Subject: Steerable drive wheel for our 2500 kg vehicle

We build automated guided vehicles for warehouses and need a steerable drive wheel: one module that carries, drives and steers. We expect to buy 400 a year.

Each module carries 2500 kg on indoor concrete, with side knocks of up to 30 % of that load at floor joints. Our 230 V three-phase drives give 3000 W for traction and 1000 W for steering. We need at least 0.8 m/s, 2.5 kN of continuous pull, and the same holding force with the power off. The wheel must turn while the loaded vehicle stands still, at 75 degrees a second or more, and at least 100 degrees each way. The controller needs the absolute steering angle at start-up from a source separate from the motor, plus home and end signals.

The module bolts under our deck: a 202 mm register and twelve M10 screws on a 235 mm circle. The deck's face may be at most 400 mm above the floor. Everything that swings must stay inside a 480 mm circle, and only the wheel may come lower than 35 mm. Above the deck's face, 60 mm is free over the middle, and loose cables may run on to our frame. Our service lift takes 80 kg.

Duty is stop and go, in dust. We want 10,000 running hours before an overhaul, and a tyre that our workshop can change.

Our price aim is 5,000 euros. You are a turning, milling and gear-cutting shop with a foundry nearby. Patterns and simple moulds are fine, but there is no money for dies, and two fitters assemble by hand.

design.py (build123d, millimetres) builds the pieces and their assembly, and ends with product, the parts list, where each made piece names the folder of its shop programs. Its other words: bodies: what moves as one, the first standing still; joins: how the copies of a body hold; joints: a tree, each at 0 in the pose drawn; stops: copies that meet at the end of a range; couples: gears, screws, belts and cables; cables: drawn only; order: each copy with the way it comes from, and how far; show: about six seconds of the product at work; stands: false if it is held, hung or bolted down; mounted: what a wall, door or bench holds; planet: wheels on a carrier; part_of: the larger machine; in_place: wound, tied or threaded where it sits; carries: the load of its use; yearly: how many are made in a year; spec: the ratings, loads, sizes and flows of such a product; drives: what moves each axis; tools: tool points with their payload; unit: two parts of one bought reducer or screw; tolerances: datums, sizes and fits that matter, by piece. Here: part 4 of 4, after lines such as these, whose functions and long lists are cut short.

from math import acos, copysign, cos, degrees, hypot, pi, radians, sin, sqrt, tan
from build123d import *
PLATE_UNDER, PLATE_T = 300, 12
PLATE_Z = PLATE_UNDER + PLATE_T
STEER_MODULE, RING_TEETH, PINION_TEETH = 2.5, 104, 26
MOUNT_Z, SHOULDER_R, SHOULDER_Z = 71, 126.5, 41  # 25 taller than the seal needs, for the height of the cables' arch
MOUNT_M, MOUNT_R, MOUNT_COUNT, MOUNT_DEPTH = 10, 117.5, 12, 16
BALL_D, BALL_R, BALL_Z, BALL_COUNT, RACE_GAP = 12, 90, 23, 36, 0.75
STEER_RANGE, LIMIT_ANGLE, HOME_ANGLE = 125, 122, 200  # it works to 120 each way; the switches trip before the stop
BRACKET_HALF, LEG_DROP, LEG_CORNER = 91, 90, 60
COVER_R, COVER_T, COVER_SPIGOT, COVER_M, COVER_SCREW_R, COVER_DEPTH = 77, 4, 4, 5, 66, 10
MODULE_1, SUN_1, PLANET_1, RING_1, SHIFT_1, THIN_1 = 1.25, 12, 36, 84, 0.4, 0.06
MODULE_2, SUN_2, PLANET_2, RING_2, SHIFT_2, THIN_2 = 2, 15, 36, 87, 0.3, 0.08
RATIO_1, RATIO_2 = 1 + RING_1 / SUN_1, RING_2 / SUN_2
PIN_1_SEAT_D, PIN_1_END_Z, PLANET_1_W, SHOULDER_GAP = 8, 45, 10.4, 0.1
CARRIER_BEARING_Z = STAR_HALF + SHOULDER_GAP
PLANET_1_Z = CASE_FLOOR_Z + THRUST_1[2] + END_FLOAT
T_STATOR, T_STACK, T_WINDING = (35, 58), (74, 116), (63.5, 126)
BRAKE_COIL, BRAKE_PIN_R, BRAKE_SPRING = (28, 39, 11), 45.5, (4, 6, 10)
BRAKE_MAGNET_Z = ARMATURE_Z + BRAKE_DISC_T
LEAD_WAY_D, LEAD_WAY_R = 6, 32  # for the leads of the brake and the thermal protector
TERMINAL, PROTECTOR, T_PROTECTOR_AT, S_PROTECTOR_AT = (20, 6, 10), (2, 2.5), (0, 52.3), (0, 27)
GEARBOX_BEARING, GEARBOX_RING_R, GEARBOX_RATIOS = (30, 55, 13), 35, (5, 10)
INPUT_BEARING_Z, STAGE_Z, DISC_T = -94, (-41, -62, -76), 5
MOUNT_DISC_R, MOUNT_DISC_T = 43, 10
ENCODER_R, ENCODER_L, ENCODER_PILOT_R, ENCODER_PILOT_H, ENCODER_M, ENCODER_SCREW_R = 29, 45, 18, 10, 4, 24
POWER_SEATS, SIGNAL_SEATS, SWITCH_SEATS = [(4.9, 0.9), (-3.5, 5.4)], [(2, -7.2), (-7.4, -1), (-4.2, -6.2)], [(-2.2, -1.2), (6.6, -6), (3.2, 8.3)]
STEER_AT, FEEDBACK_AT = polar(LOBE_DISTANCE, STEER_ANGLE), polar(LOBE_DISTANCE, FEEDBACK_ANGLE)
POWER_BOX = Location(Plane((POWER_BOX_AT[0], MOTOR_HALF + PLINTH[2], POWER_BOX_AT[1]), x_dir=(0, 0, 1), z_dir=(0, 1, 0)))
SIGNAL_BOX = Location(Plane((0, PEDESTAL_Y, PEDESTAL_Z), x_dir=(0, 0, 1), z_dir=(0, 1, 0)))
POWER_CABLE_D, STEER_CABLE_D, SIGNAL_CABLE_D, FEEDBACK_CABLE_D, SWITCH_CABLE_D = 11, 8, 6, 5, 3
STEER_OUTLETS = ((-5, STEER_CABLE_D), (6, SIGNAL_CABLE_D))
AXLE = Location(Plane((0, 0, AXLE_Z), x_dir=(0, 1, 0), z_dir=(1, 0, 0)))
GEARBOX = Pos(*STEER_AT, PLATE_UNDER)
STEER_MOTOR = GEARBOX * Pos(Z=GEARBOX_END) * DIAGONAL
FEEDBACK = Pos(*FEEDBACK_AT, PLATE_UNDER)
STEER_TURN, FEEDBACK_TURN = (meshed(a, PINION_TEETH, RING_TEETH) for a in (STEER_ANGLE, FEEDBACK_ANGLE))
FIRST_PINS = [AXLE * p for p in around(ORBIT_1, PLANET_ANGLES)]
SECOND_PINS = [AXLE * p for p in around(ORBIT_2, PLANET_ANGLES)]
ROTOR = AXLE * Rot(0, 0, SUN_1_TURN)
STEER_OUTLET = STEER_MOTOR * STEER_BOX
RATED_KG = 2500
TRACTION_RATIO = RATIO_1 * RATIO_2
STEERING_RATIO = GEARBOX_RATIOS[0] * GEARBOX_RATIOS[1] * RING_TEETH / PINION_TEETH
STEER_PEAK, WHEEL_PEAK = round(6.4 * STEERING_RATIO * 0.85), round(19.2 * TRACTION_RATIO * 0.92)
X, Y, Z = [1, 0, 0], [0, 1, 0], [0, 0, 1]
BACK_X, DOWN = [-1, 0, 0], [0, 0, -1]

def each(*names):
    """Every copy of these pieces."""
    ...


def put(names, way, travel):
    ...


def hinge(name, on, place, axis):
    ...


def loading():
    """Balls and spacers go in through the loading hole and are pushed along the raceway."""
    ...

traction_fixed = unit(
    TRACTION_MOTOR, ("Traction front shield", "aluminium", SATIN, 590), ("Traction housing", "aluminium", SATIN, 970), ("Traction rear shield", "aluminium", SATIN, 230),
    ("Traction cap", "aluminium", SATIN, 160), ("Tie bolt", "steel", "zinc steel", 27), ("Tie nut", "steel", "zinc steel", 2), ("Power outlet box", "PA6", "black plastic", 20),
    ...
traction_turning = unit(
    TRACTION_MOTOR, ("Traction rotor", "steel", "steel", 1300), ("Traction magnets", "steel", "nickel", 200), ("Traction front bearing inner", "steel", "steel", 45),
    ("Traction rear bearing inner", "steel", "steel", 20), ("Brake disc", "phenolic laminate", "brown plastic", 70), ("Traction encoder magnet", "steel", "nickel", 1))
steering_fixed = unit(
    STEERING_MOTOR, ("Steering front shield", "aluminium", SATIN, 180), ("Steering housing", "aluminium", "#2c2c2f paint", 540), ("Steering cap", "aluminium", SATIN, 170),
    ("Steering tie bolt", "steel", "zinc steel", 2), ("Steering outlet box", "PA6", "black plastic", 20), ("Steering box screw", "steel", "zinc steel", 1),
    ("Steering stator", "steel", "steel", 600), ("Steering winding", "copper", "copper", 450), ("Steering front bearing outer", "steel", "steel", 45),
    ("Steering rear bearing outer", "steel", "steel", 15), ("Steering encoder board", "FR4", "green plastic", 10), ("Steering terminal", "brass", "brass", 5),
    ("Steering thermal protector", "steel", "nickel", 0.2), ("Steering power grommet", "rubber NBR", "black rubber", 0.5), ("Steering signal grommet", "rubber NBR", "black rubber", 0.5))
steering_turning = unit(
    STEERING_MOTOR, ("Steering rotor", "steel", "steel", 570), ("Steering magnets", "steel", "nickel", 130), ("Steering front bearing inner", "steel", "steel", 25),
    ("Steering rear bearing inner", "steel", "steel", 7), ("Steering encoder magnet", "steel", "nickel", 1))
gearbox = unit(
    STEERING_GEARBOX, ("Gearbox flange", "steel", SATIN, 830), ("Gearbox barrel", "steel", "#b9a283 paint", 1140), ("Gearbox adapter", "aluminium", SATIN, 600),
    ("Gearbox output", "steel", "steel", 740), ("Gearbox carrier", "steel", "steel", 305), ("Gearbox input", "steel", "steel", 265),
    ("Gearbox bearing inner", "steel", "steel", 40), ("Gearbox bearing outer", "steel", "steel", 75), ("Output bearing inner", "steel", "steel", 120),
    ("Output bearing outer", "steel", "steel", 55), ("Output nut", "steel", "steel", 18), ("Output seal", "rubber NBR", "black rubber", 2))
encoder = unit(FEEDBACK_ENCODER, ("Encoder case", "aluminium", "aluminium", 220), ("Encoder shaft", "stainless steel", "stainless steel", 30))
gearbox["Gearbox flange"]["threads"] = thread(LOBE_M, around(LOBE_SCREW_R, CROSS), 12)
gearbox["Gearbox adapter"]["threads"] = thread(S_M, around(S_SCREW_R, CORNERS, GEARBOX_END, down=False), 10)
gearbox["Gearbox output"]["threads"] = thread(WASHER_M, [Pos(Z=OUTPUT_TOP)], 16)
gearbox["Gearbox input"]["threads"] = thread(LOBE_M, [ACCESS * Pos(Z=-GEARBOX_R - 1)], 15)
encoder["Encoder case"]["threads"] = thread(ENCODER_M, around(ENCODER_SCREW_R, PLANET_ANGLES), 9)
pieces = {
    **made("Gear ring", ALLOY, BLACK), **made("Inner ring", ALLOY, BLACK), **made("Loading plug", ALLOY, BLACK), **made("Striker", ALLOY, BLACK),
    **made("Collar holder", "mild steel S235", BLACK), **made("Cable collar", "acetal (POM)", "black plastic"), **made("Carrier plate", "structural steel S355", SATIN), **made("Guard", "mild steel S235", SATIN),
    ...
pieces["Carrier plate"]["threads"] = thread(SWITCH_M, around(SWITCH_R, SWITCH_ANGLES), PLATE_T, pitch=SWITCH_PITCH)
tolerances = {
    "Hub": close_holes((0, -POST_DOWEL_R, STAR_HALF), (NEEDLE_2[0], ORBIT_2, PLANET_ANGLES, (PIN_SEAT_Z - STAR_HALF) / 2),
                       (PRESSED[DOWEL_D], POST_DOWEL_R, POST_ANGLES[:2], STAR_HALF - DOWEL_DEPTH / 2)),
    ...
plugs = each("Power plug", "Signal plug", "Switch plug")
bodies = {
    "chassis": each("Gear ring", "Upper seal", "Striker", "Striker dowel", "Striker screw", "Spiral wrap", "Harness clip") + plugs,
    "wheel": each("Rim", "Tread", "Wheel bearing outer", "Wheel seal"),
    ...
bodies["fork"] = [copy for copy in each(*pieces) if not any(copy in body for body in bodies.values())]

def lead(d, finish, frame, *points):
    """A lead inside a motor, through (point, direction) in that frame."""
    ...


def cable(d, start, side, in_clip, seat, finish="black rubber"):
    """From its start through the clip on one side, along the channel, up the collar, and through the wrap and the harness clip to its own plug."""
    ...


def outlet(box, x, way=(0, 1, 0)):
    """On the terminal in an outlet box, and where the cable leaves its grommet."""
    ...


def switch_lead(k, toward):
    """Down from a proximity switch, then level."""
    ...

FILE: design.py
# Supply: both servo drives, their fuses and the stop circuit are on the vehicle; each cable ends in a plug of its own.
#   230 V, 3 phases, 13 A (26 A peak) from the traction drive: shielded cable 4G2.5, 11 mm, to the traction winding; its earth core is screwed to the frame, which earths the fork
#   230 V, 3 phases, 5 A (10 A peak) from the steering drive: shielded cable 4G0.75, 8 mm, to the steering winding; earth likewise
#   5 V, 0.15 A from each drive's encoder input: two pairs of a shielded signal cable 4 x 2 x 0.2, 6 mm, to each encoder board
#   5 V, 1 mA from each drive's thermistor input: the third pair, to the thermal protector on the winding
#   24 V, 1 A from the traction drive's brake output: the fourth pair, to the brake coil; the stop button cuts it and the torque of both drives
#   24 V, 0.1 A and CAN from the vehicle's controller: shielded cable 2 x 2 x 0.14, 5 mm, to the feedback encoder
#   24 V, 10 mA to each proximity switch, its output to the steering drive's home and limit inputs: cable 3 x 0.14, 3 mm
# Nothing holds the cables between the clips on the fork and the clip on the vehicle. From the well on, that is 0.57 m: 220 degrees of twist a metre at full lock,
# of the 360 that they are rated for, and the arch gives the 25 mm that they draw in. Their points in the wrap only guide them
cables = [
    cable(POWER_CABLE_D, [*outlet(AXLE * POWER_BOX, 0), ((137, 52, 233), (2, 3, 9)), ((133, 28, 283), (-3, -9, 3))], 1, (3, 0), POWER_SEATS[0]),
    cable(SIGNAL_CABLE_D, [*outlet(AXLE * SIGNAL_BOX, 0), ((179, 50, 204), (-6, 5, 6)), ((134, 15, 261), (-6, -5, 7))], 1, (-5.5, 0), SIGNAL_SEATS[0]),
    cable(SWITCH_CABLE_D, switch_lead(1, 70), 1, (-3.5, 6), SWITCH_SEATS[1]),
    cable(SWITCH_CABLE_D, [*switch_lead(2, -50), ((110, 37, 279), (5, -9, 0))], 1, (1.3, -6.8), SWITCH_SEATS[2]),
    cable(STEER_CABLE_D, [*outlet(STEER_OUTLET, STEER_OUTLETS[0][0]), ((-153, -70, 190), Z), ((-145, -36, 240), (2, 5, 8))], -1, (3, 0), POWER_SEATS[1]),
    cable(SIGNAL_CABLE_D, [*outlet(STEER_OUTLET, STEER_OUTLETS[1][0]), ((-160, -77, 190), Z), ((-137, -42, 245), (4, 5, 8))], -1, (-3.8, 1.1), SIGNAL_SEATS[1]),
    cable(FEEDBACK_CABLE_D, [((FEEDBACK_AT[0], FEEDBACK_AT[1] - ENCODER_R, PLATE_UNDER - MOUNT_DISC_T - ENCODER_L + 12), (0, -1, 0)), ((-130, 37, 245), (1, -10, 0))],
          -1, (-2, -4), SIGNAL_SEATS[2], "light grey plastic"),
    cable(SWITCH_CABLE_D, [*switch_lead(0, 150), ((-132, -18, 281), (2, 9, 4))], -1, (-0.7, 5.4), SWITCH_SEATS[0]),
    lead(3.5, "red rubber", AXLE, ((-5, 77.5, 128), (-10, -2, -2)), ((-16, 63, 123), (-2, -10, -2)), ((-16.5, 52.8, 122), (0, -1, 0))),
    lead(1.5, "blue rubber", AXLE, ((5, 64, 181), (-1, 0, 0)), ((-1.2, 57, 181), (0, -1, 0)), ((-1.2, 42, 179), (0, -10, -3)), ((-1.2, LEAD_WAY_R, 166), DOWN),
         ((-1.2, LEAD_WAY_R, BRAKE_MAGNET_Z + BRAKE_COIL[2]), DOWN)),
    lead(1, "white rubber", AXLE, ((5, 60, 178), (-1, 0, 0)), ((1.2, 56, 178), (0, -1, 0)), ((1.2, 42, 177), (0, -10, -3)), ((1.2, LEAD_WAY_R + 1, 166), DOWN),
         ((1.2, LEAD_WAY_R + 1, 156), DOWN), ((1.2, 37, 152), Y), ((1.2, 49, 152), Y), ((1, 53, 148), DOWN), ((*T_PROTECTOR_AT, T_WINDING[1] + PROTECTOR[1]), DOWN)),
    lead(2.5, "grey rubber", AXLE, ((5, 61.5, 186), (-1, 0, 0)), ((-6, 48, 191), (0, -10, 3)), ((-1, 25, 197), (1, -10, 0)), ((0, 15, 187.3), (0, 0, -1))),
    lead(2.5, "red rubber", STEER_MOTOR, ((4, 45, -87), (0, -1, 0)), ((4, 32.2, -85), (0, -1, 0))),
    lead(1, "white rubber", STEER_MOTOR, ((0, 45, -89.5), (0, -1, 0)), ((0, 29, -90.2), (0, -1, 0))),
    lead(2, "grey rubber", STEER_MOTOR, ((-4, 48.5, -91), (0, 0, -1)), ((-3, 48.5, -104), (0, 0, -1)), ((-2, 40, -113), (0, -10, -2)), ((0, 18, -116), (0, -1, 0))),
]

product = {
    "name": "AGV steerable drive wheel, 2500 kg",
    "yearly": 400,
    "part_of": "automated guided vehicle",
    "stands": False,
    "mounted": ["Gear ring-1", "Harness clip-1"],  # the ring under the vehicle's deck, the clip on its frame
    "pieces": pieces,
    "bodies": bodies,
    "tolerances": tolerances,
    # Every screw also has medium threadlocker, and the hub's posts and the first ring gear have flange sealant, which keep the wheel's fluid grease in
    "joins": [
        ["Plug pin-1", "Inner ring-1", "press"], ["Striker dowel-1", "Gear ring-1", "press"], ["Hub dowel-1", "Hub-1", "press"],
        ["Upper seal-1", "Gear ring-1", "press"], ["Lower seal-1", "Inner ring-1", "press"], ["Collar circlip-1", "Cable collar-1", "snap"],
        ["Gearbox access plug-1", "Gearbox adapter-1", "press"],
        *[[copy, mate, "press"] for names, mate in (
            (("Ring dowel", "Plate dowel"), "Bracket-1"), (("Block dowel", "Lobe dowel"), "Carrier plate-1"), (("Post dowel", "Second pin"), "Hub-1"),
            (("Case dowel", "Carrier bearing outer"), "Gear case-1"), (("Wheel bearing outer", "Wheel seal"), "Rim-1"), (("Sun bearing inner",), "Second sun-1"),
            (("Carrier bearing inner", "First pin"), "Planet carrier-1")) for copy in each(*names)],
        *[[f"{stage} needle cup-{k}", f"{stage} planet-{k}", "press"] for stage in ("First", "Second") for k in (1, 2, 3)],
        ["Tread-1", "Rim-1", "overmould"], ["Gearbox input-1", "Steering rotor-1", "clamp"],
        ["Spiral wrap-1", "Harness clip-1", "clamp"],  # the clip squeezes the wrap on to the close-packed cables
        ["First sun-1", "Traction rotor-1", "glue"],  # it slides in by hand on its key, with retaining compound, so that no press loads the motor's bearings
        ["Sun bearing outer-1", "Hub-1", "glue"],  # pressed on to the second sun first, it slides into its blind seat with medium-strength retaining compound
    ],
    "joints": [
        {"name": "steer", "type": "hinge", "on": "chassis", "moves": "fork", "at": [0, 0, PLATE_Z + BALL_Z], "axis": Z, "range": [-STEER_RANGE, STEER_RANGE]},
        hinge("wheel", "fork", AXLE, X),
        *[hinge(f"second planet {k + 1}", "fork", p, X) for k, p in enumerate(SECOND_PINS)],
        hinge("planet carrier", "fork", AXLE * Pos(Z=CARRIER_BEARING_Z), X),
        *[hinge(f"first planet {k + 1}", "planet carrier", p * Pos(Z=PLANET_1_Z + PLANET_1_W / 2), X) for k, p in enumerate(FIRST_PINS)],
        hinge("traction rotor", "fork", AXLE * Pos(Z=T_STACK[0]), X),
        hinge("steering pinion", "fork", GEARBOX, Z),
        hinge("gearbox carrier", "fork", GEARBOX * Pos(Z=STAGE_Z[1]), Z),
        hinge("steering rotor", "fork", STEER_MOTOR, Z),
        hinge("feedback pinion", "fork", FEEDBACK, Z),
    ],
    "stops": [{"joint": "steer", "at": at, "between": ["Stop block-1", "Striker-1"]} for at in (-STEER_RANGE, STEER_RANGE)],
    "couples": [
        *[{"follows": f"second planet {k}", "drive": "wheel", "ratio": RING_2 / PLANET_2, "between": [f"Second planet-{k}", "Rim-1"]} for k in (1, 2, 3)],
        {"follows": "planet carrier", "drive": "second planet 1", "ratio": -PLANET_2 / SUN_2, "between": ["Second sun-1", "Second planet-1"]},
        *[{"follows": f"first planet {k}", "drive": "planet carrier", "ratio": -RING_1 / PLANET_1, "between": [f"First planet-{k}", "First ring gear-1"], "planet": True} for k in (1, 2, 3)],
        {"follows": "traction rotor", "drive": "planet carrier", "ratio": RATIO_1, "between": ["First sun-1", "First planet-1"], "planet": True},
        *[{"follows": f"{name.lower()} pinion", "drive": "steer", "ratio": RING_TEETH / PINION_TEETH, "between": [f"{name} pinion-1", "Gear ring-1"], "planet": True}
          for name in ("Steering", "Feedback")],
        {"follows": "gearbox carrier", "drive": "steering pinion", "ratio": GEARBOX_RATIOS[0], "between": ["Gearbox carrier-1", "Gearbox output-1"], "unit": True},
        {"follows": "steering rotor", "drive": "gearbox carrier", "ratio": GEARBOX_RATIOS[1], "between": ["Gearbox input-1", "Gearbox carrier-1"], "unit": True},
    ],
    # Rated and peak torque of each motor, times its ratio and the gears' efficiency
    "drives": [
        {"joint": "steer", "by": ["Steering stator-1", "Steering rotor-1"], "rated": round(3.18 * STEERING_RATIO * 0.85), "peak": STEER_PEAK,
         "speed": 3000 * 6 / STEERING_RATIO},
        {"joint": "wheel", "by": ["Traction stator-1", "Traction rotor-1"], "rated": round(9.6 * TRACTION_RATIO * 0.92), "peak": WHEEL_PEAK,
         "speed": round(3000 * 6 / TRACTION_RATIO), "brake": True},
    ],
    "tools": [{"on": "Gear ring-1", "at": [0, 0, PLATE_Z + MOUNT_Z], "payload_kg": RATED_KG}],
    "carries": [{"on": ["Tread-1"], "newtons": RATED_KG * 9.81, "way": Z}],
    "cables": cables,
    # "opened": O-rings and lip seals are stretched or folded into their grooves, and the harness clip is sprung round the wrap
    "order": [
        {"group": "loading plug", "steps": [{"put": ["Loading plug-1"]}, {"put": ["Plug O-ring-1"], "in_place": "opened"}]},
        {"group": "slewing ring", "steps": [
            {"put": ["Gear ring-1"]},
            put("Striker dowel", DOWN, 20),
            put("Inner ring", Z, 85),
            *loading(),
            put(["@loading plug"], X, 35), put("Plug pin", DOWN, 40), put("Grease nipple", Z, 20),
            {"put": each("Upper seal", "Lower seal"), "in_place": "opened"},
            put("Striker", DOWN, 20), put("Striker screw", DOWN, 20)]},
        {"group": "tyre", "steps": [{"put": ["Rim-1"]}, {"put": ["Tread-1"], "in_place": "poured"}, put(["Wheel bearing inner-1", "Wheel bearing outer-1"], BACK_X, 35)]},
        *[{"group": f"{stage.lower()} planet {k}", "steps": [{"put": [f"{stage} planet-{k}"]}, put([f"{stage} needle cup-{k}"], X, 25)]}
          for stage in ("First", "Second") for k in (1, 2, 3)],
        {"group": "carrier", "steps": [
            {"put": ["Planet carrier-1"]}, put("First pin", X, 25), put(each("First thrust washer")[:3], X, 20), put([f"@first planet {k}" for k in (1, 2, 3)], X, 20),
            put(each("First thrust washer")[3:], X, 10), put("Carrier cheek", X, 10), put("Cheek screw", X, 15)]},
        {"group": "gear case", "steps": [
            {"put": ["Gear case-1"]}, put("Case dowel", X, 25), put(("Carrier bearing inner", "Carrier bearing outer"), BACK_X, 15), put(["@carrier"], X, 35)]},
        {"group": "motor flange", "steps": [{"put": ["Motor flange-1"]}, {"put": ["Motor O-ring-1"], "in_place": "opened"}]},
        {"group": "second sun", "steps": [{"put": ["Second sun-1"]}, put(("Sun bearing inner", "Sun bearing outer"), BACK_X, 15)]},
        # The tyre slides on to the bare hub, so that every planet finds its mesh by hand and in view
        {"group": "wheel unit", "steps": [
            {"put": ["Hub-1"]}, put("Hub dowel", BACK_X, 15), put(("Second pin", "Post dowel"), X, 60),
            put(["@second sun"], X, 50), put(each("Second thrust washer")[:3], X, 45), put(["@tyre"], X, 80),
            put([f"@second planet {k}" for k in (1, 2, 3)], X, 60), put(each("Second thrust washer")[3:], X, 35),
            put(["@gear case"], X, 35), put("Post screw", BACK_X, 70), put(["Wheel bearing inner-2", "Wheel bearing outer-2"], X, 35),
            put("First ring gear", X, 25), put("Bearing shim", X, 15),
            put(["@motor flange"], X, 15), put("Case screw", X, 35), put(["Wheel seal-1"], BACK_X, 25), put(["Wheel seal-2"], X, 20)]},
        {"group": "first sun", "steps": [{"put": ["First sun-1"]}, put("Sun key", list((ROTOR * Pos(X=1)).position - ROTOR.position), 6)]},
        {"group": "traction motor", "steps": [{"put": each(*traction_fixed, *traction_turning)}, put(["@first sun"], BACK_X, 25)]},
        {"group": "plate", "steps": [
            {"put": ["Carrier plate-1"]}, put(("Block dowel", "Lobe dowel"), Z, 25), put("Stop block", Z, 15), put("Block screw", Z, 20), put("Proximity switch", DOWN, 25),
            put("Switch nut", DOWN, 15)]},
        {"group": "steering drive", "steps": [
            {"put": each(*gearbox)}, put((*steering_fixed, *steering_turning), DOWN, 40), put("Steering motor screw", DOWN, 20),
            put("Gearbox clamp screw", [1, -1, 0], 55), put("Gearbox access plug", [1, -1, 0], 10)]},
        {"group": "feedback unit", "steps": [{"put": each(*encoder)}, put("Encoder mount", Z, 40), put("Encoder screw", Z, 25)]},
        {"group": "collar", "steps": [{"put": ["Collar holder-1"]}, put("Cable collar", Z, 25), put("Collar circlip", DOWN, 20)]},
        {"put": ["Bracket-1"]},
        put(["@wheel unit"], X, 140), put("Hub screw", BACK_X, 55), put("Sealing ring", BACK_X, 65), put("Drain plug", BACK_X, 65),
        put(("Ring dowel", "Plate dowel"), Z, 15), put(["@plate"], Z, 30), put(["@slewing ring"], Z, 25), put("Ring screw", Z, 75),
        put(["@steering drive"], DOWN, 50), put(each("Lobe screw")[:4], Z, 25), put("Steering pinion", Z, 45), put("Pinion washer", Z, 15), put("Pinion screw", Z, 25),
        put(["@feedback unit"], DOWN, 30), put(each("Lobe screw")[4:], Z, 25), put("Feedback pinion", Z, 50),
        put("Set screw", list((FEEDBACK_TURN * Pos(X=1)).position), 12),
        put("Guard", Z, 80), put("Guard screw", Z, 65),
        # Every cable goes through the channel with its plug on; the traction motor stands by while the clips are closed round them
        put(("Traction cable clip", "Steering cable clip"), DOWN, 10), put("Clip screw", DOWN, 15),
        put(["@traction motor"], X, 60), put("Traction motor screw", X, 130),
        put(("Filling plug", "Breather"), BACK_X, 65), {"put": ["Hub cover-1"], "path": [[-2 * COVER_SPIGOT, 0, 0], [0, COVER_R + BRACKET_HALF, 0]]}, put("Cover screw", BACK_X, 15),
        put(["@collar"], Z, 35), put("Holder screw", Z, 15),
        {"put": ["Spiral wrap-1"], "in_place": "wound"}, {"put": ["Harness clip-1"], "in_place": "opened"}, put(plugs, DOWN, 20),
    ],
    "show": [{"move": {"wheel": 360}, "seconds": 1.2}, {"move": {"steer": 90, "wheel": 540}, "seconds": 1.3}, {"move": {"wheel": 900}, "seconds": 1},
             {"move": {"steer": -90, "wheel": 1260}, "seconds": 2.2}, {"move": {"steer": 0, "wheel": 1440}, "seconds": 1.2}],
    "spec": {"grams": 75000, "volts": 230, "watts": 4000, "mates": [["Gear ring-1", f"PCD {2 * MOUNT_R:g}"]],
             "loads": [{"on": "Tread-1", "newtons": RATED_KG * 9.81, "way": Z, "at": [0, 0, 0]}, {"on": "Tread-1", "newtons": 0.3 * RATED_KG * 9.81, "way": X, "at": [0, 0, 0]},
                       {"joint": "wheel", "newton_metres": WHEEL_PEAK}, {"joint": "steer", "newton_metres": STEER_PEAK}]},
}
